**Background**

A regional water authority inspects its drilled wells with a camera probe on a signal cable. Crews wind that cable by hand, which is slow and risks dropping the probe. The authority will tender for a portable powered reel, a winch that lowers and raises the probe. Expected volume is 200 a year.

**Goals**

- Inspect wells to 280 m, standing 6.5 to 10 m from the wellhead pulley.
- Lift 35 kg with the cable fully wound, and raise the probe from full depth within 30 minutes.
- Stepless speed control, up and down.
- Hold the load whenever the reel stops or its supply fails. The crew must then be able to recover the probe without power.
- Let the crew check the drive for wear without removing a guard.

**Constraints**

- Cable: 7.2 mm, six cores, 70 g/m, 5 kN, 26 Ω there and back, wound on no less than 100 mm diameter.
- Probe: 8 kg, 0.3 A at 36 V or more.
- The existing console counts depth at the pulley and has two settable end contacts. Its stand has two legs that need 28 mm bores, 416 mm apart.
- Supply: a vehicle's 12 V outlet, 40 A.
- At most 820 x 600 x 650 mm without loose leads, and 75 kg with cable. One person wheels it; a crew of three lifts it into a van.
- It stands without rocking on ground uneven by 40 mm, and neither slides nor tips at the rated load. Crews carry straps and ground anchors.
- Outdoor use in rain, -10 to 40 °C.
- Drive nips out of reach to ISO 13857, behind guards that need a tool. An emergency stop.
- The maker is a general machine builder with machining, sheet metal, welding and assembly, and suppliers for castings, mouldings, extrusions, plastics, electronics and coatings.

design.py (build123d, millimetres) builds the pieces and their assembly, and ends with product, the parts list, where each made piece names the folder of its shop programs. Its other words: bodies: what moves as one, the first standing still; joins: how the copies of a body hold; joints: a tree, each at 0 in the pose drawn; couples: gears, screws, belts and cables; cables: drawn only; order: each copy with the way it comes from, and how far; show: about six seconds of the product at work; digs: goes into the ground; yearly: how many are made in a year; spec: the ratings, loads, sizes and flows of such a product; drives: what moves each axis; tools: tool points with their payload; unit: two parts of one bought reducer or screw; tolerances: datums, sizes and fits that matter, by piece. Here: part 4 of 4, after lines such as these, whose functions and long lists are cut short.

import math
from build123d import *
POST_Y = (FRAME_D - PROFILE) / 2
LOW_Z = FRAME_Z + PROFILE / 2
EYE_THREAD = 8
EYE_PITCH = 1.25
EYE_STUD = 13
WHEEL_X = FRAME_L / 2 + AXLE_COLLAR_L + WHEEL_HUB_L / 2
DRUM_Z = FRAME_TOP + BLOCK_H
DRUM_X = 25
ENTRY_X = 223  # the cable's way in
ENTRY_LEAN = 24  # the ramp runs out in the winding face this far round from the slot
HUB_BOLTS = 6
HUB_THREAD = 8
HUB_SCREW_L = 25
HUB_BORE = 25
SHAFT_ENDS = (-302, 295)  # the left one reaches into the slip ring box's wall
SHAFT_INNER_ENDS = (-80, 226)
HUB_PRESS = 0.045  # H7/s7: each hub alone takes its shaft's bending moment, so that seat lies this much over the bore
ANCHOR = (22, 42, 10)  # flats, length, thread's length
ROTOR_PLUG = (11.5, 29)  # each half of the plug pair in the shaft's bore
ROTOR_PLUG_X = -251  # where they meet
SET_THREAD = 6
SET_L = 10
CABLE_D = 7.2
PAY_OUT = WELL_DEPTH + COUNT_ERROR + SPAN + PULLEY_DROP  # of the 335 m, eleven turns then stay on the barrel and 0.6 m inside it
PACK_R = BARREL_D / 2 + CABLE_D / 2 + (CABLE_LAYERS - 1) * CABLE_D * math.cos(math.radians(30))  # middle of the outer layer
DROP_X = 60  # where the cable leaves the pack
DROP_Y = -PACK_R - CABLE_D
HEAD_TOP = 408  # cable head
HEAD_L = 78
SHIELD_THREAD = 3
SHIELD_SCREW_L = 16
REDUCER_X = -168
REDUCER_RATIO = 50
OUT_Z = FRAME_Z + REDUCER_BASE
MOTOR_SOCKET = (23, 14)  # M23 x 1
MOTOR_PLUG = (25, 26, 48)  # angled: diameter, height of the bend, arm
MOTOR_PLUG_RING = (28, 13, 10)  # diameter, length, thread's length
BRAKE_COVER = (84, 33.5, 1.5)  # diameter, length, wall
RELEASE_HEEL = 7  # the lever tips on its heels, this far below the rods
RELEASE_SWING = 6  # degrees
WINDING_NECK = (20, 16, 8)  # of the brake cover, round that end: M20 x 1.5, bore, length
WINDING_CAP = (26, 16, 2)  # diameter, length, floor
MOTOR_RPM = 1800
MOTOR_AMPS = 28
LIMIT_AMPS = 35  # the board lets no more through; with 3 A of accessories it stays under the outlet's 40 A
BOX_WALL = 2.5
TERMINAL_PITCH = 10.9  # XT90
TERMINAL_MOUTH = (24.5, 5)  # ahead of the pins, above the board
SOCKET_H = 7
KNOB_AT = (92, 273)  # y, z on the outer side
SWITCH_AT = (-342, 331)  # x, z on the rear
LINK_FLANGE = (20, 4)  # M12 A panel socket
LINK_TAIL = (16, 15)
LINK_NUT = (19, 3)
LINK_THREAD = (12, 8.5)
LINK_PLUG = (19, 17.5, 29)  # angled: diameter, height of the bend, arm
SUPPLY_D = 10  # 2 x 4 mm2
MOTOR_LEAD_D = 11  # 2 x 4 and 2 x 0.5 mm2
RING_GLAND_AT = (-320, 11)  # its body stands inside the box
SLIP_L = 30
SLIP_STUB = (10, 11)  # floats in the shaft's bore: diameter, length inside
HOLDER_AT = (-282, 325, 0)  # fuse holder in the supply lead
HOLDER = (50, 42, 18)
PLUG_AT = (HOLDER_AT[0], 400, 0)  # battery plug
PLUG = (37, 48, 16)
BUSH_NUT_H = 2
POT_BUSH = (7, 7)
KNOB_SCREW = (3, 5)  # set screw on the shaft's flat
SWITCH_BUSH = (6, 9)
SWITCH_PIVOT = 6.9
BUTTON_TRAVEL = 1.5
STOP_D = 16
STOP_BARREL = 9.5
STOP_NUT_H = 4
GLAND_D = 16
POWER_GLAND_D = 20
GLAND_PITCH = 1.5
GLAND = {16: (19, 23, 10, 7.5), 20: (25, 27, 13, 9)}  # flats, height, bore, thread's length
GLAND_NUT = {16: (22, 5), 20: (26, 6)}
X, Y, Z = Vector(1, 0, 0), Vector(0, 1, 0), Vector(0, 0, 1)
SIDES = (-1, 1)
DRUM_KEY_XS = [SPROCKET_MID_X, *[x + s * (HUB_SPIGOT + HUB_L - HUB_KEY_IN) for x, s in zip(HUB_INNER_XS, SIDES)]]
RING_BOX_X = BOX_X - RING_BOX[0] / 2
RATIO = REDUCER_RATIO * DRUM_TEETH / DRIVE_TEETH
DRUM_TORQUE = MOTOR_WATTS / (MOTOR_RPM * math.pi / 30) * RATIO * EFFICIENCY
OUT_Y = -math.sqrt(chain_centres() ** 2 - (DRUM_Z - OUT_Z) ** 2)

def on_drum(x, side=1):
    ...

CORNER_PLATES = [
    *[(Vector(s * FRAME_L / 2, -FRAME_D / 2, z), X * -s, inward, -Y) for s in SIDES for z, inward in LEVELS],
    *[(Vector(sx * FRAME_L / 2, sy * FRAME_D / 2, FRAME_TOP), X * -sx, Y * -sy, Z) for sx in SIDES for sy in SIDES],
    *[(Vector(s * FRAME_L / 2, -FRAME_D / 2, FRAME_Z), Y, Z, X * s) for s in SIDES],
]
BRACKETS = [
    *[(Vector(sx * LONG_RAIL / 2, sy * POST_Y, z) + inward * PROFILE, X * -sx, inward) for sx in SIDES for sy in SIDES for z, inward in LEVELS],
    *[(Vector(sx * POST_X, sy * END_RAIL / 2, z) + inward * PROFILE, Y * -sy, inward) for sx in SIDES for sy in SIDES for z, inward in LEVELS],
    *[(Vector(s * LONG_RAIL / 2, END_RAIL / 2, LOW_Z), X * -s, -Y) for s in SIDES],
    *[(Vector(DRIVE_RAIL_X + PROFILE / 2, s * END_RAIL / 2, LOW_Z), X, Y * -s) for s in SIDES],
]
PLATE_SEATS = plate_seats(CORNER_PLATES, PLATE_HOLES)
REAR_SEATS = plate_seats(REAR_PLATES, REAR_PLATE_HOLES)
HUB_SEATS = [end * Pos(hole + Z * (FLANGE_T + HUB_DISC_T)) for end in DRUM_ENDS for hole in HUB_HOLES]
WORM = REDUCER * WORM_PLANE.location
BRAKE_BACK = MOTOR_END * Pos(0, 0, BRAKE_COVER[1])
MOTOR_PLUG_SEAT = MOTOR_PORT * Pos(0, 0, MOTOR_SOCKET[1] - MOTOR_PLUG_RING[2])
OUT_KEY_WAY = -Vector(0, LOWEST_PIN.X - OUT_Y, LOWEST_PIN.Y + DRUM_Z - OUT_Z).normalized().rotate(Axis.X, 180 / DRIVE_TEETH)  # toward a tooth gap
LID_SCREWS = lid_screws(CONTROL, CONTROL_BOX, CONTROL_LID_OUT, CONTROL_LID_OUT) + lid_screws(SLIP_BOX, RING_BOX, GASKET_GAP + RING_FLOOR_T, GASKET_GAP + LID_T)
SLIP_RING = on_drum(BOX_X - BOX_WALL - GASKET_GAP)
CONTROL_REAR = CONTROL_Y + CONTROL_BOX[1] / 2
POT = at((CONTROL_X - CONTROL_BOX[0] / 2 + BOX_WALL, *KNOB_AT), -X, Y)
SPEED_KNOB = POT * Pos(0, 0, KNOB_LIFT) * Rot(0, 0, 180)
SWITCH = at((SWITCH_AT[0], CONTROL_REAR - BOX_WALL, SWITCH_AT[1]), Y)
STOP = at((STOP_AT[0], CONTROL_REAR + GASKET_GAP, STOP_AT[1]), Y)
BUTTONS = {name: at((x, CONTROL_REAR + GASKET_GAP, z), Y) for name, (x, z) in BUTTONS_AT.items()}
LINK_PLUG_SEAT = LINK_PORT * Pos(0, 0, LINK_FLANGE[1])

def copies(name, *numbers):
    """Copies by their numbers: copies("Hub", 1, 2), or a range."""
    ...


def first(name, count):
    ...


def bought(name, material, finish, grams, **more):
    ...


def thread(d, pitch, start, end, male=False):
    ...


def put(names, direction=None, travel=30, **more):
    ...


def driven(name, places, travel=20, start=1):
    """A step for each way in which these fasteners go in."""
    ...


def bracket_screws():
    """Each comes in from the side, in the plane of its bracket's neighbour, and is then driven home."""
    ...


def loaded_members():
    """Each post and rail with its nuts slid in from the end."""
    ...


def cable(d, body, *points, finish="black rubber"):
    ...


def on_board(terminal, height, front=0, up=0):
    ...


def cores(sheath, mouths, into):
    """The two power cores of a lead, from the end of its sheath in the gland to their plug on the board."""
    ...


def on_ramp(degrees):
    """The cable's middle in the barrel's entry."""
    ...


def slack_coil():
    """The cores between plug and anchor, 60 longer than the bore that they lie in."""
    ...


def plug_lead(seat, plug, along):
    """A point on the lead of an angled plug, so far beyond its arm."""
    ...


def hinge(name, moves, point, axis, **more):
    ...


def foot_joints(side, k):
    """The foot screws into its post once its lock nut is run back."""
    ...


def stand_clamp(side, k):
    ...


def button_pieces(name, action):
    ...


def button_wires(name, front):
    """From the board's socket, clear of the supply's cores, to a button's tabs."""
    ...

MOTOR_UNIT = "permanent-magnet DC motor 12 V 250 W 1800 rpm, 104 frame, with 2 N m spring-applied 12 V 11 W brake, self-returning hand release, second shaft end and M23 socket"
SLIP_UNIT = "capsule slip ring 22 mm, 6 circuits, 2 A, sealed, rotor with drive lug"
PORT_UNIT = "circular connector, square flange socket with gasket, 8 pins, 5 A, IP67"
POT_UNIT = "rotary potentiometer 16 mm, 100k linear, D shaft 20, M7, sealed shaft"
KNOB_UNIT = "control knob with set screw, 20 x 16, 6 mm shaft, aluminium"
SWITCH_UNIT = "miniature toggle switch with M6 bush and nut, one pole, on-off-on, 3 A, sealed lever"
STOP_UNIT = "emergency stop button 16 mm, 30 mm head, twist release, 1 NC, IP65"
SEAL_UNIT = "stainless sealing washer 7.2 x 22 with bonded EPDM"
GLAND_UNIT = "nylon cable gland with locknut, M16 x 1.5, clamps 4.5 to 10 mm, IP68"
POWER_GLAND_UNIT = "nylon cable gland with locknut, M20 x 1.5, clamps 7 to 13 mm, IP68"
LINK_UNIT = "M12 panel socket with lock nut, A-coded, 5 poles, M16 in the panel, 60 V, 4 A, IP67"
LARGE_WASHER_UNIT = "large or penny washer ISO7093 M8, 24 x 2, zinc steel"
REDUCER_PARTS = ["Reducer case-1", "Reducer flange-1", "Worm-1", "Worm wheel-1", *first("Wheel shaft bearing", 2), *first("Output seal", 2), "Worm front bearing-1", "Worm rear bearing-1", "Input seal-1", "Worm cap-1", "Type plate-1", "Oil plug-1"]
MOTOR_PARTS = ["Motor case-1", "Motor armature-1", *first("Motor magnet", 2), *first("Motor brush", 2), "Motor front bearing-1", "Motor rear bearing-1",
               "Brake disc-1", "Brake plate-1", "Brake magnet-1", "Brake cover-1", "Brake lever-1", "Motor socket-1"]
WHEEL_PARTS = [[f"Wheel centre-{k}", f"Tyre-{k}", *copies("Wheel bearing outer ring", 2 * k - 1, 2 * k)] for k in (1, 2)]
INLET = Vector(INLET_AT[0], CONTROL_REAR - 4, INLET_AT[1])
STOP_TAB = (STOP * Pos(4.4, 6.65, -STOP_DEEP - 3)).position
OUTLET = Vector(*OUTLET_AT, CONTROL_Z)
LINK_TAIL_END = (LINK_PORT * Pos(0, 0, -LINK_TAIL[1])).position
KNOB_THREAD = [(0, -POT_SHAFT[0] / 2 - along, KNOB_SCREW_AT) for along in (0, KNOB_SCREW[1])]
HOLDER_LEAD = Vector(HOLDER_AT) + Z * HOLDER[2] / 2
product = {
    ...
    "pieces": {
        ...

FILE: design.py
        "Motor armature": bought(MOTOR_UNIT, "electrical steel and copper", "copper", 1915),
        "Motor magnet": bought(MOTOR_UNIT, "ferrite", "dark grey", 275),
        "Motor brush": bought(MOTOR_UNIT, "copper graphite", "black", 18),
        "Motor front bearing": bought(MOTOR_UNIT, "bearing steel 100Cr6", "bright steel", 45),
        "Motor rear bearing": bought(MOTOR_UNIT, "bearing steel 100Cr6", "bright steel", 37),
        "Brake disc": bought(MOTOR_UNIT, "aluminium and friction lining", "dark grey", 53),
        "Brake plate": bought(MOTOR_UNIT, "steel", "bright steel", 134),
        "Brake magnet": bought(MOTOR_UNIT, "steel and copper", "zinc steel", 471),
        "Brake cover": bought(MOTOR_UNIT, "aluminium", "black paint", 58, threads=[thread(WINDING_NECK[0], GLAND_PITCH, (0, 0, BRAKE_COVER[1]), (0, 0, BRAKE_COVER[1] + WINDING_NECK[2]), True)]),
        "Brake lever": bought(MOTOR_UNIT, "steel", "zinc steel", 74),
        "Winding cap": bought("screw cap M20 x 1.5 with sealing rim, nylon", "pa6", "black plastic", 4.3, threads=[thread(WINDING_NECK[0], GLAND_PITCH, (0, 0, 0), (0, 0, WINDING_CAP[1] - WINDING_CAP[2]))]),
        "Motor socket": bought(MOTOR_UNIT, "zinc", "nickel", 30, threads=[thread(MOTOR_SOCKET[0], 1, (0, 0, 2), (0, 0, MOTOR_SOCKET[1]), True)]),
        "Motor plug": bought("circular power cable plug M23, angled, keyed, 2 x 40 A and 2 x 5 A, IP67", "pa66", "black plastic", 60, threads=[thread(MOTOR_SOCKET[0], 1, (0, 0, 0), (0, 0, MOTOR_PLUG_RING[2]))]),
        "Link socket": bought(LINK_UNIT, "brass", "nickel", 17, threads=[thread(LINK_TAIL[0], GLAND_PITCH, (0, 0, 0), (0, 0, -LINK_TAIL[1]), True), thread(LINK_THREAD[0], 1, (0, 0, LINK_FLANGE[1]), (0, 0, LINK_FLANGE[1] - LINK_THREAD[1]))]),
        "Link socket nut": bought(LINK_UNIT, "brass", "nickel", 2.8, threads=[thread(LINK_TAIL[0], GLAND_PITCH, (0, 0, 0), (0, 0, LINK_NUT[1]))]),
        "Link plug": bought("M12 elbow plug, A-coded, 5 poles, for leads to 6.5 mm, 60 V, 4 A, IP67", "pa66", "black plastic", 22, threads=[thread(LINK_THREAD[0], 1, (0, 0, 0), (0, 0, -LINK_THREAD[1]), True)]),
        "Slip ring": bought(SLIP_UNIT, "PC", "black plastic", 18),
        "Slip ring rotor": bought(SLIP_UNIT, "brass", "gold", 12),
        "Console socket": bought(PORT_UNIT, "zinc", "nickel", 18),
        "Console socket insert": bought(PORT_UNIT, "PBT-GF30", "dark grey plastic", 6),
        "Console socket gasket": bought(PORT_UNIT, "rubber NBR", "black rubber", 0.6),
        "Potentiometer": bought(POT_UNIT, "zinc steel", "zinc steel", 6.5, threads=[thread(POT_BUSH[0], 0.75, (0, 0, 1), (0, 0, POT_BUSH[1]), True)]),
        "Potentiometer shaft": bought(POT_UNIT, "aluminium", "aluminium", 1.6),
        "Potentiometer nut": bought(POT_UNIT, "nickel brass", "nickel", 0.8, threads=[thread(POT_BUSH[0], 0.75, (0, 0, 0), (0, 0, BUSH_NUT_H))]),
        "Speed knob": bought(KNOB_UNIT, "aluminium", "black", 11.3, threads=[thread(KNOB_SCREW[0], 0.5, *KNOB_THREAD)]),
        "Knob screw": bought(KNOB_UNIT, "steel", "blackened steel", 0.2, threads=[thread(KNOB_SCREW[0], 0.5, *KNOB_THREAD, True)]),
        "Direction switch": bought(SWITCH_UNIT, "brass", "nickel", 3.2, threads=[thread(SWITCH_BUSH[0], 0.75, (0, 0, 0.5), (0, 0, SWITCH_BUSH[1]), True)]),
        "Switch lever": bought(SWITCH_UNIT, "brass", "chrome", 0.9),
        "Switch nut": bought(SWITCH_UNIT, "brass", "nickel", 0.4, threads=[thread(SWITCH_BUSH[0], 0.75, (0, 0, 0), (0, 0, BUSH_NUT_H))]),
        "Seal washer": bought(SEAL_UNIT, "stainless steel 304", "stainless steel", 2.1),
        "Seal rubber": bought(SEAL_UNIT, "rubber EPDM", "black rubber", 0.8),
        "Stop button": bought(STOP_UNIT, "pa6", "black plastic", 5, threads=[thread(STOP_D, 1, (0, 0, -STOP_BARREL), (0, 0, -0.5), True)]),
        "Stop button head": bought(STOP_UNIT, "pa6", "red plastic", 6),
        "Stop button nut": bought(STOP_UNIT, "pa6", "grey plastic", 1.5, threads=[thread(STOP_D, 1, (0, 0, 0), (0, 0, STOP_NUT_H))]),
        "Stop button seal": bought(STOP_UNIT, "rubber NBR", "black rubber", 0.1),
        "Stop button contacts": bought(STOP_UNIT, "pa6", "grey plastic", 5),
        **button_pieces("Probe", "latching"),
        **button_pieces("Override", "momentary"),
        "Gland": bought(GLAND_UNIT, "pa6", "black plastic", 6.4, threads=[thread(GLAND_D, GLAND_PITCH, (0, 0, 0), (0, 0, -GLAND[GLAND_D][3]), True)]),
        "Gland nut": bought(GLAND_UNIT, "pa6", "black plastic", 1.3, threads=[thread(GLAND_D, GLAND_PITCH, (0, 0, 0), (0, 0, -GLAND_NUT[GLAND_D][1]))]),
        "Power gland": bought(POWER_GLAND_UNIT, "pa6", "black plastic", 11, threads=[thread(POWER_GLAND_D, GLAND_PITCH, (0, 0, 0), (0, 0, -GLAND[POWER_GLAND_D][3]), True)]),
        "Power gland nut": bought(POWER_GLAND_UNIT, "pa6", "black plastic", 1.9, threads=[thread(POWER_GLAND_D, GLAND_PITCH, (0, 0, 0), (0, 0, -GLAND_NUT[POWER_GLAND_D][1]))]),
        "Fuse holder": bought("in-line fuse holder for 60 A with sealing cap and 40 A maxi blade fuse, 12 V", "PVC", "black plastic", 45),
        "Battery plug": bought("DC power plug for the 12 V battery supply, 2 poles, keyed, 50 A", "PC", "grey plastic", 45),
        "Axle washer": bought(LARGE_WASHER_UNIT, "zinc steel", "blackened steel", 6.2),
        "Axle bolt": {"bought": "ISO4017 M8x90", "finish": "blackened steel"},  # both in black zinc
        "Hub screw": {"bought": f"ISO10642 M{HUB_THREAD}x{HUB_SCREW_L}", "finish": "blackened steel"},  # black zinc, as the disc is black
        "Eye washer": bought(LARGE_WASHER_UNIT, "zinc steel", "zinc steel", 6.2),
        "Tie eye": bought("eye bolt DIN580 M8, 140 kg, steel C15E, zinc-plated", "forged steel C15E", "zinc steel", 47, threads=[thread(EYE_THREAD, EYE_PITCH, (0, 0, 0), (0, 0, -EYE_STUD), True)]),
        **{name: {"bought": size, "finish": "bright steel" if "BEARING" in size else "zinc steel"} for name, size in {
            "Wheel bearing outer ring": "BEARING 6002", "Wheel bearing inner ring": "BEARING 6002",
            "Plate screw": "ISO7380 M6x10", "Guard screw": "ISO7380 M6x10", "Box screw": "ISO7380 M6x10", "Bracket screw": "ISO4762 M6x12", "Bed screw": "ISO4762 M6x16",
            "Reducer screw": "ISO4762 M6x25", "Reducer nut": "ISO10511 M6", "Washer": "ISO7089 M6",
            "Case screw": "ISO4762 M6x12", "Shield screw": f"ISO7380 M{SHIELD_THREAD}x{SHIELD_SCREW_L}", "Shield washer": f"ISO7089 M{SHIELD_THREAD}", "Shield nut": f"ISO10511 M{SHIELD_THREAD}",
            "Motor screw": "ISO4762 M8x35", "Motor nut": "ISO10511 M8", "Foot lock nut": "ISO4035 M8", "Set screw": f"ISO4026 M{SET_THREAD}x{SET_L}",
            "Grub screw": "ISO4026 M5x5", "Slip ring screw": "ISO7380 M4x12", "Slip ring nut": "ISO10511 M4",
            "Socket screw": "ISO7380 M3x10", "Socket nut": "ISO10511 M3", "Lid screw": "TAPPING 2.9x13"}.items()},
    },
    "bodies": {
        "frame": ["Front post-1"],
        "drum": ["Drum shaft-1", "Stub shaft-1", "Barrel-1", *first("Barrel ring", 2), *first("Flange", 2), *first("Flange hoop", 2), *first("Hub disc", 2), *first("Hub", 2), *first("Hub screw", 2 * HUB_BOLTS),
                 *first("Drum key", 3), *first("Set screw", 3), "V-ring-1", "Cable anchor-1", "Cable socket-1", "Rotor plug-1", "Wound cable-1", *first("Pillow block inner ring", 2), *first("Grub screw", 2), "Drum sprocket-1", "Slip ring rotor-1"],
        "output": ["Worm wheel-1", "Output shaft-1", "Drive sprocket-1", "Sprocket key-1", "Output key-1", "Set screw-4", "Circlip-1"],
        "rotor": ["Worm-1", "Motor armature-1", "Brake disc-1"],
        "brake lever": ["Brake lever-1"],
        "cable head": ["Cable head-1", "Cable head insert-1"],
        "left wheel": WHEEL_PARTS[0],
        "right wheel": WHEEL_PARTS[1],
        "left foot": ["Foot stud-1", "Foot pad-1", "Foot sole-1"],
        "right foot": ["Foot stud-2", "Foot pad-2", "Foot sole-2"],
        "left lock nut": ["Foot lock nut-1"],
        "right lock nut": ["Foot lock nut-2"],
        "left star knob": ["Star knob-1", "Star knob stud-1"],
        "right star knob": ["Star knob-2", "Star knob stud-2"],
        "speed knob": ["Potentiometer shaft-1", "Speed knob-1", "Knob screw-1"],
        "switch lever": ["Switch lever-1"],
        "stop head": ["Stop button head-1"],
        "probe cap": ["Probe button cap-1"],
        "override cap": ["Override button cap-1"],
    },
    "joins": [  # all welds are TIG
        *[[f"Stand socket-{(k + 1) // 2}", f"Rear plate-{k}", "weld"] for k in range(1, 5)],
        *[[f"{name}-{k}", f"Stand socket-{k}", "weld"] for name in ("Clamp boss", "Socket foot") for k in (1, 2)],
        *[[f"Barrel ring-{k}", "Barrel-1", "weld"] for k in (1, 2)],  # in the ring's bevel; faced and bored afterwards
        *[[f"Hub-{k}", f"Hub disc-{k}", "weld"] for k in (1, 2)],  # on the outer side only
        *[[f"Flange hoop-{k}", f"Flange-{k}", "weld"] for k in (1, 2)],  # stitched
        ["Guard band-1", "Guard side-1", "weld"],
        ["Guard back-1", "Guard band-1", "weld"],  # stitched
        ["Chain case-1", "Chain case side-1", "glue"],  # along both lips, with two-part methacrylate
        *[[shaft, f"Hub-{k}", "press"] for k, shaft in enumerate(("Drum shaft-1", "Stub shaft-1"), 1)],  # the hub is warmed to 180 C, started on its key and pressed home on the collar
        ["V-ring-1", "Drum shaft-1", "press"],  # stretched on
        ["Cable head insert-1", "Cable head-1", "glue"],  # potted
        *[[f"Wheel bearing outer ring-{k}", f"Wheel centre-{(k + 1) // 2}", "press"] for k in range(1, 5)],  # and shut in between shoulder, collar and washer
    ],
    "tolerances": {shaft: {"features": [{"at": [-(HUB_BORE + HUB_PRESS) / 2, 0, x], "size": "js7", "ra": 0.8}]} for shaft, x in zip(("Drum shaft", "Stub shaft"), DRUM_KEY_XS[1:])},  # the hubs' seats
    # The reducer plate's slide for the chain's tension and the tilt of the feet on their balls are not listed as joints
    "joints": [
        hinge("drum", "drum", (DRUM_X, 0, DRUM_Z), X),
        hinge("reducer output", "output", (REDUCER_X, OUT_Y, OUT_Z), X),
        hinge("motor", "rotor", WORM.position, -Y),
        # Without power: battery and motor plug off, cap off, a cordless drill or a brace on the hexagon (1.1 N m at the rated load), then the lever pulled.
        # At 1500 rpm the whole cable is in after half an hour.
        hinge("brake release", "brake lever", (BRAKE_BACK * Pos(-RELEASE_HEEL, 0, 0)).position, -Plane(BRAKE_BACK).y_dir, range=[0, RELEASE_SWING]),
        # At work the cable leaves the top of the pack forward, clear above the front rail, to the pulley on the wellhead, 6.5 to 10 m away (fleet angle under 2 degrees).
        # A strap runs from each tie eye back and down to a ground anchor 0.6 to 1 m behind it. Its line meets the cable's between feet and wheels, so no pull tips the winch.
        {"name": "cable", "type": "cord", "on": "frame", "moves": "cable head", "at": [DROP_X, DROP_Y, DRUM_Z], "axis": [0, 0, -1], "range": [0, PAY_OUT]},
        hinge("left wheel", "left wheel", (-WHEEL_X, POST_Y, LOW_Z), X),
        hinge("right wheel", "right wheel", (WHEEL_X, POST_Y, LOW_Z), X),
        *foot_joints("left", 1), *foot_joints("right", 2), stand_clamp("left", 1), stand_clamp("right", 2),
        hinge("speed", "speed knob", POT.position, X, range=[0, 300]),
        hinge("direction", "switch lever", (SWITCH * Pos(0, 0, SWITCH_PIVOT)).position, X, range=[-12.5, 12.5]),
        # The stop button latches when pressed, and its head is twisted to let go; only the push is a joint here
        {"name": "stop", "type": "slide", "on": "frame", "moves": "stop head", "at": list(STOP.position), "axis": [0, -1, 0], "range": [0, 4]},
        *[{"name": name, "type": "slide", "on": "frame", "moves": f"{name} cap", "at": list(place.position), "axis": [0, -1, 0], "range": [0, BUTTON_TRAVEL]} for name, place in BUTTONS.items()],
    ],
    "couples": [
        # Guard, chain case, shield and reducer plate shut in the chain and both sprockets, with gaps by ISO 13857. The chain is oiled and joined with the guard off.
        {"follows": "reducer output", "drive": "drum", "between": ["Drive sprocket-1", "Drum sprocket-1"], "belt": "Chain-1"},
        {"follows": "motor", "drive": "reducer output", "ratio": REDUCER_RATIO, "between": ["Worm-1", "Worm wheel-1"], "unit": True},
        # The ratio is that of the outer layer, 18.6 m/min; it falls layer by layer to half of that on the barrel
        {"follows": "cable", "drive": "drum", "ratio": math.radians(PACK_R), "drum": "Wound cable-1"},
    ],
    # The peak is that of the board's current limit; above the rated current it stops the drive after a second. The brake holds 140 N m at the drum.
    "drives": [{"joint": "drum", "by": ["Motor case-1", "Motor armature-1"], "rated": math.floor(DRUM_TORQUE), "peak": round(DRUM_TORQUE * LIMIT_AMPS / MOTOR_AMPS), "speed": 6 * MOTOR_RPM / RATIO, "brake": True}],
    "tools": [{"on": "Cable head-1", "at": [DROP_X, DROP_Y, HEAD_TOP - HEAD_L], "payload_kg": 35}],
    "digs": ["Cable head-1", "Cable head insert-1"],
    # Supply, 12 V from a battery, 30 A at the motor's rated load: battery plug, 40 A maxi fuse, supply lead (2 x 4 mm2), XT90 plug on the board.
    # Motor, 12 V, 28 A, limited to 35 A: 70 A main relay, four-quadrant MOSFET bridge with shunt, XT90 plug, motor lead (2 x 4 mm2), plug on the motor.
    #   The bridge brakes into the battery, so the knob sets the speed down the well as it does up.
    # Controls, 12 V, 2 A resettable fuse: stop button, then a self-holding relay that feeds main relay, gate drivers and brake. The stop button or a
    #   loss of supply drops all three, and nothing starts again until the direction switch has been put to its middle.
    # Brake, 12 V, 0.9 A: MOSFET on the board, two more cores of the motor lead (2 x 0.5 mm2). Its springs hold the load whenever the drum stands.
    # Direction switch and speed knob: three wires each to the board's controller.
    # Console, 12 V, 1 A, resettable fuse: link socket, link lead (5 x 0.5 mm2), console socket.
    # Probe, 48 V, 0.3 A, from a current-limited converter on the board: link lead, slip ring, plug pair, camera cable (26 ohm there and back, so 40 V
    #   and 12 W arrive), sunk sockets in the cable head. Video and data take the other four cores to the console socket.
    #   The converter takes 12 V, 1.4 A through a relay whose coil lies behind the stop button and the latching probe button (two wires): either makes the head dead.
    # Ends of travel: depth is counted at the wellhead pulley, and the console opens one contact at 0 m and one at 315 m. They come by the link lead to
    #   two inputs, each of which bars its direction. The winch itself has no encoder or fan.
    # Override button: two wires to the board. While it is held it stands in for the upper contact, so the winch hoists without console or link lead.
    #   Nothing bridges the lower contact.
    # All wires meet the board in keyed plugs, and are long enough to draw it out of its box; plugs and slack are not drawn, and each set is one cord
    "cables": [
        *cores(INLET, [on_board("supply", TERMINAL_MOUTH[1], -TERMINAL_MOUTH[0], -s * TERMINAL_PITCH / 2) for s in SIDES], -Y),
        *cores(OUTLET, [on_board("motor", TERMINAL_MOUTH[1], s * TERMINAL_PITCH / 2, -TERMINAL_MOUTH[0]) for s in SIDES], Z),
        cable(2, "frame", OUTLET - X * 4, OUTLET + Vector(-4, -1, 10), on_board("brake", 24, -3, -2), on_board("brake", 15), on_board("brake", SOCKET_H), finish="grey plastic"),
        cable(SUPPLY_D, "frame", INLET, INLET + Y * 16, INLET + Y * 34, (-322, 226, 242), (-290, 252, 190), (-243, 255, 157), (-205, 253, 140), (-120, 234, 112),
              (0, 217, 106), (90, 217, 117), (141, 205, 132), (186, 165, 150), (211, 120, 177), (198, 65, 217), (119, -25, 277), (26, -107, 348), (-27, -136, 400), (-77, -135, 449), (-115, -117, 496), (-141, -82, 532),
              (-147, -15, 557), (-152, 70, 561), (-179, 145, 560), (-226, 200, 546), (-283, 235, 509), (-338, 250, 448), (-369, 258, 366), (-366, 266, 286), (-335, 274, 232), (-298, 274, 186), (-285, 256, 120), (-283, 246, 62),
              (HOLDER_AT[0], 264, 22), HOLDER_LEAD - Y * HOLDER[1] / 2),
        cable(SUPPLY_D, "frame", HOLDER_LEAD + Y * HOLDER[1] / 2, (PLUG_AT[0], PLUG_AT[1] - PLUG[1] / 2, PLUG[2] / 2)),
        cable(MOTOR_LEAD_D, "frame", OUTLET, OUTLET - Z * 16, OUTLET - Z * 32, (-326, 67, 176), (-298, 65, 160), (-268, 65, 146), (-243, 68, 124), (-222, 79, 108), plug_lead(MOTOR_PLUG_SEAT, MOTOR_PLUG, 0)),
        cable(3, "frame", LINK_TAIL_END, (-338, 102, 253), (-339, 102, 261), (-344, 102, 266), (-352, 102, 266), (-358, 100, 261), (-358, 96, 254), (-352, 93, 249), (-344, 92, 247), on_board("link", 18), on_board("link", SOCKET_H), finish="grey plastic"),
        cable(6, "frame", plug_lead(LINK_PLUG_SEAT, LINK_PLUG, 0), (-299, 74, 212), (-294, 54, 218), (-296, 39, 240), (-298, 35, 285), (-313, 18, 330), (*RING_GLAND_AT, 360),
              (*RING_GLAND_AT, 392), (-326, -2, 409), (RING_BOX_X, -19, 422)),
        cable(3, "frame", SLIP_RING.position - X * SLIP_L, (-343, -2, DRUM_Z), (-348, -11, DRUM_Z), (-342, -20, DRUM_Z), (-331, -21, DRUM_Z), finish="grey plastic"),
        cable(3, "frame", on_board("speed", SOCKET_H), on_board("speed", 22), on_board("speed", 38, 1, -7), (-358, KNOB_AT[0], KNOB_AT[1] + 17), finish="grey plastic"),

        cable(3, "frame", on_board("direction", SOCKET_H), on_board("direction", 15, -1, 2), (-339, 120, SWITCH_AT[1] - 5), (SWITCH_AT[0], CONTROL_REAR - BOX_WALL - 13, SWITCH_AT[1]), finish="grey plastic"),
        cable(3, "frame", on_board("stop", SOCKET_H), on_board("stop", 16, 2, 2), (-339, 101, 340), (STOP_TAB.X, 104, STOP_TAB.Z - 8), STOP_TAB, finish="red plastic"),
        button_wires("probe", 2.5), button_wires("override", -2.5),
        # The entry's edges are broken, and it is filled flush round the cable with polyurethane sealant, which is not drawn
        cable(CABLE_D, "drum", *[on_ramp(ENTRY_LEAN - 21 * k) for k in range(5)], (ENTRY_X - 5, 18, DRUM_Z + 29), (ENTRY_X - 22, 21, DRUM_Z + 15), (170, 20, DRUM_Z + 7), (90, 9, DRUM_Z + 2),
              *[on_drum(SHAFT_INNER_ENDS[0] + x).position for x in (2 * ANCHOR[1], ANCHOR[1], 0, -ANCHOR[2])]),
        # With the slip ring box off, the plug pair draws out of the shaft's end on this slack, so the slip ring is changed with the drum full.
        cable(2.5, "drum", *slack_coil(), finish="grey plastic"),
        cable(2.5, "drum", on_drum(ROTOR_PLUG_X - ROTOR_PLUG[1]).position, on_drum(SHAFT_ENDS[0] + SLIP_STUB[1]).position, finish="grey plastic"),
        {"d": CABLE_D, "finish": "#474b59 plastic", "through": [["frame", [DROP_X, DROP_Y, DRUM_Z], [0, 0, -1]], ["cable head", [DROP_X, DROP_Y, HEAD_TOP], [0, 0, -1]]]},
    ],
    # Set screws, grub screws, hub screws, axle bolts and the screws of pillow blocks, guard and reducer plate go in with medium threadlocker.
    "order": [
        *loaded_members(),
        put("@Front post 1"), put("@End rail 1", -X), put("@Rear post 1", Y), put("@End rail 3", Z),
        put(["@Long rail 1"], -Y), put(["@Long rail 2"], -Y), put(["@Axle rail 1"], Y), put(["@Long rail 3"], Y), put("@End rail 5", -Z),
        put("@Front post 2", X), put("@Rear post 2", X), put("@End rail 2", X), put("@End rail 4", X),
        *[put(f"Corner bracket-{k}", (one + other).normalized(), 40) for k, (_, one, other) in enumerate(BRACKETS, 1)],
        *bracket_screws(),
        *[put(f"Corner plate-{k}", plate[3]) for k, plate in enumerate(CORNER_PLATES, 1)],
        *driven("Plate screw", PLATE_SEATS),
        *[{"group": f"socket {k}", "steps": [put(f"Stand socket-{k}"), put(f"Socket foot-{k}", -Z), put(f"Clamp boss-{k}", Y), put(copies("Rear plate", 2 * k - 1, 2 * k), -Y)]} for k in (1, 2)],
        put("@socket 1", Y), put("@socket 2", Y),
        *driven("Plate screw", REAR_SEATS, start=len(PLATE_SEATS) + 1),
        put(first("Eye washer", 2), Y), put(first("Tie eye", 2), Y),
        *[put([f"Star knob-{k}", f"Star knob stud-{k}"], Y) for k in (1, 2)],
        {"group": "output shaft", "steps": [put("Output shaft-1"), put(["Sprocket key-1", "Output key-1"], OUT_KEY_WAY), put("Drive sprocket-1", -X, 40), put("Set screw-4", OUT_KEY_WAY)]},
        {"group": "drive", "steps": [
            put(REDUCER_PARTS), put("Reducer plate-1", -Z), put(copies("Reducer nut", 1, 2), -X), put(copies("Reducer nut", 3, 4), X), put(copies("Washer", range(5, 9)), -Z), put(first("Reducer screw", 4), -Z),
            put(MOTOR_PARTS, Y, 50), put(copies("Motor nut", 1, 2), X), put(copies("Motor nut", 3, 4), -X), put(first("Motor screw", 4), Y, 45),
            put("Sprocket shield-1", -X), put(first("Shield washer", 2), Z), put(first("Shield nut", 2), Z), put(first("Shield screw", 2), -Z), put("@output shaft", -X, 100), put("Circlip-1", X)]},
        put("@drive", path=[[-9.5, 0, 0], [0, -35, 0], [0, 0, -105], [-15, 0, 0], [0, 0, -95]]), put(first("Washer", 4), -Z), put(first("Bed screw", 4), -Z), put("Winding cap-1", Y),
        # A draw wire, laid round the small sprocket before the case goes on, pulls the chain through later. The case's screws take 1.2 N m.
        {"group": "chain case", "steps": [put("Chain case side-1"), put("Chain case-1", X)]},
        put("@chain case", path=[[1.2, 0, 0], [0, 0, 320]]),
        *[put(names, path=[[60, 0, 0], [0, 0, 60]]) for names in (copies("Washer", 9, 10), copies("Case screw", 1, 2))],
        *[put(name, path=[[60, 0, 0], [0, 0, -60]]) for name in ("Washer-11", "Case screw-3")],
        *[step for k, s in enumerate(SIDES, 1) for step in (
            {"group": f"wheel {k}", "steps": [put(WHEEL_PARTS[k - 1][:2]), *[put([f"Wheel bearing outer ring-{n}", f"Wheel bearing inner ring-{n}"], X * s * side) for n, side in zip((2 * k - 1, 2 * k), SIDES)]]},
            put(f"Axle sleeve-{k}", X * s), put(f"@wheel {k}", X * s, 60), put(f"Axle washer-{k}", X * s), put(f"Axle bolt-{k}", X * s, 100),
            {"group": f"foot {k}", "steps": [put([f"Foot stud-{k}", f"Foot pad-{k}", f"Foot sole-{k}"]), put(f"Foot lock nut-{k}", Z, 50)]}, put(f"@foot {k}", -Z, 50))],
        {"group": "barrel", "steps": [put("Barrel-1"), put("Barrel ring-1", -X), put("Barrel ring-2", X)]},
        *[{"group": f"hub {k}", "steps": [put(f"Hub disc-{k}"), put(f"Hub-{k}", X * s)]} for k, s in enumerate(SIDES, 1)],
        *[{"group": f"flange {k}", "steps": [put(f"Flange-{k}"), put(f"Flange hoop-{k}", X * s)]} for k, s in enumerate(SIDES, 1)],
        {"group": "driven end", "steps": [put("Drum shaft-1"), put("Drum key-2", Z), put("@hub 1", -X, 130), put("Set screw-2", Z), put("Cable anchor-1", X)]},
        {"group": "plain end", "steps": [put("Stub shaft-1"), put("Drum key-3", Z), put("@hub 2", X, 80), put("Set screw-3", Z)]},
        # Before the two ends go on, the cable's inner end is led through the entry and out of the open barrel, made off in its anchor and given its socket.
        {"group": "drum", "steps": [
            put("@barrel"), put("@flange 1", -X), put("@flange 2", X), put("@driven end", -X, 180), put("@plain end", X, 40), *driven("Hub screw", HUB_SEATS, HUB_SCREW_L),
            put("Drum key-1", Z), put("Drum sprocket-1", -X, 90), put("Set screw-1", Z),
            *[put([f"Pillow block-{k}", f"Pillow block outer ring-{k}", f"Pillow block inner ring-{k}"], X * s, 40) for k, s in enumerate(SIDES, 1)], put(first("Grub screw", 2), Z)]},
        put("@drum", Z, 170), put(first("Block screw", 4), Z),
        put("Chain-1", in_place="threaded"),
        {"group": "guard", "steps": [put("Guard side-1"), put("Guard band-1", X), put("Guard back-1", X)]},
        put("@guard", Z, 110), put(first("Guard screw", 2), Z),
        {"group": "slip ring box floor", "steps": [put("Slip ring box bottom-1"), put("Gland-1", Z), put("Gland nut-1", -Z)]},
        {"group": "slip ring", "steps": [put(["Slip ring-1", "Slip ring rotor-1"]), put("Slip ring gasket-1", X)]},
        {"group": "slip ring box", "steps": [
            put("Slip ring box-1"), put("@slip ring", path=[[-17, 0, 0], [0, 0, 80]]), put(first("Slip ring screw", 3), X), put("Slip ring nut-1", path=[[-8, 0, 0], [0, 0, 50]]),
            put(copies("Slip ring nut", 2, 3), path=[[-8, 0, 0], [0, 0, -60]]), put(["Console socket-1", "Console socket insert-1", "Console socket gasket-1"], -Y), put(first("Socket screw", 4), -Y),
            put(copies("Socket nut", 1, 3), path=[[0, 6, 0], [0, 0, -60]]), put(copies("Socket nut", 2, 4), path=[[0, 6, 0], [0, 0, 50]]),
            put("Slip ring box gasket-1", -Z), put("@slip ring box floor", -Z), put("Slip ring box gasket-2", Z), put("Slip ring box top-1", Z), *driven("Lid screw", LID_SCREWS[8:], start=9)]},
        # The shaft's bore and the V-ring's lip are greased.
        put(["Cable socket-1", "Rotor plug-1"], -X, 80), put("V-ring-1", -X, 15), put("@slip ring box", -X, 40), put(copies("Box screw", 3, 4), -Z),
        {"group": "control box floor", "steps": [put("Control box bottom-1"), put("Power gland-1", -Z), put("Power gland nut-1", Z), put("Link socket-1", -Z), put("Link socket nut-1", Z)]},
        {"group": "control box", "steps": [
            put("Control box-1"), put("Box hanger-1", X), put(first("Hanger rivet", 4), X),
            put(["Potentiometer-1", "Potentiometer shaft-1"], path=[[22, 0, 0], [0, 0, -50]]), put(["Seal rubber-1", "Seal washer-1"], -X), put("Potentiometer nut-1", -X), put("Speed knob-1", -X), put("Knob screw-1", -Plane(SPEED_KNOB).y_dir),
            put(["Direction switch-1", "Switch lever-1"], path=[[0, -22, 0], [0, 0, 90]]), put(["Seal rubber-2", "Seal washer-2"], Y), put("Switch nut-1", Y),
            *[step for name in ("Probe", "Override") for step in (
                put([f"{name} button-1", f"{name} button cap-1", f"{name} button seal-1"], Y), put(f"{name} button nut-1", path=[[0, -22, 0], [0, 0, -90]]))],
            put(["Stop button-1", "Stop button head-1", "Stop button seal-1"], Y), put("Stop button nut-1", path=[[0, -10, 0], [0, 0, 50]]), put("Stop button contacts-1", path=[[0, -10, 0], [0, 0, 50]]),
            put("Power gland-2", Y), put("Power gland nut-2", path=[[0, -10, 0], [0, 0, -50]]), put("Control box gasket-2", Z), put("Control box top-1", Z), *driven("Lid screw", LID_SCREWS[4:8], start=5),
            # The board slides in from below; supply, motor, brake, link and buttons are plugged in through the open end, and the floor shuts it.
            put("Control board-1", -Z, 170), put("Control box gasket-1", -Z), put("@control box floor", -Z), *driven("Lid screw", LID_SCREWS[:4])]},
        put("@control box", -X, 40), put(copies("Box screw", 1, 2), -X), put("Link plug-1", -Z, 15), put("Motor plug-1", -Z, 15),
        put("Wound cable-1", in_place="wound"), put(["Cable head-1", "Cable head insert-1"], -Z), put("Fuse holder-1", Z), put("Battery plug-1", Y),
    ],
    "show": [
        {"move": {"probe": BUTTON_TRAVEL, "direction": -12.5, "speed": 200}, "seconds": 0.6},
        {"move": {"drum": 135}, "seconds": 2.4, "steady": True},
        {"move": {"direction": 12.5}, "seconds": 0.6},
        {"move": {"drum": 0}, "seconds": 2.4, "steady": True},
        {"move": {"probe": 0, "direction": 0, "speed": 0}, "seconds": 0.5},
    ],
    # The tie eye's load is the whole pull of the rated probe and its cable, on one strap.
    "spec": {"grams": 65000, "volts": 12, "watts": 370, "loads": [{"joint": "drum", "newton_metres": 43}, {"on": "Tie eye-2", "newtons": 630, "way": [0, 0.9, -0.42]}]},
}
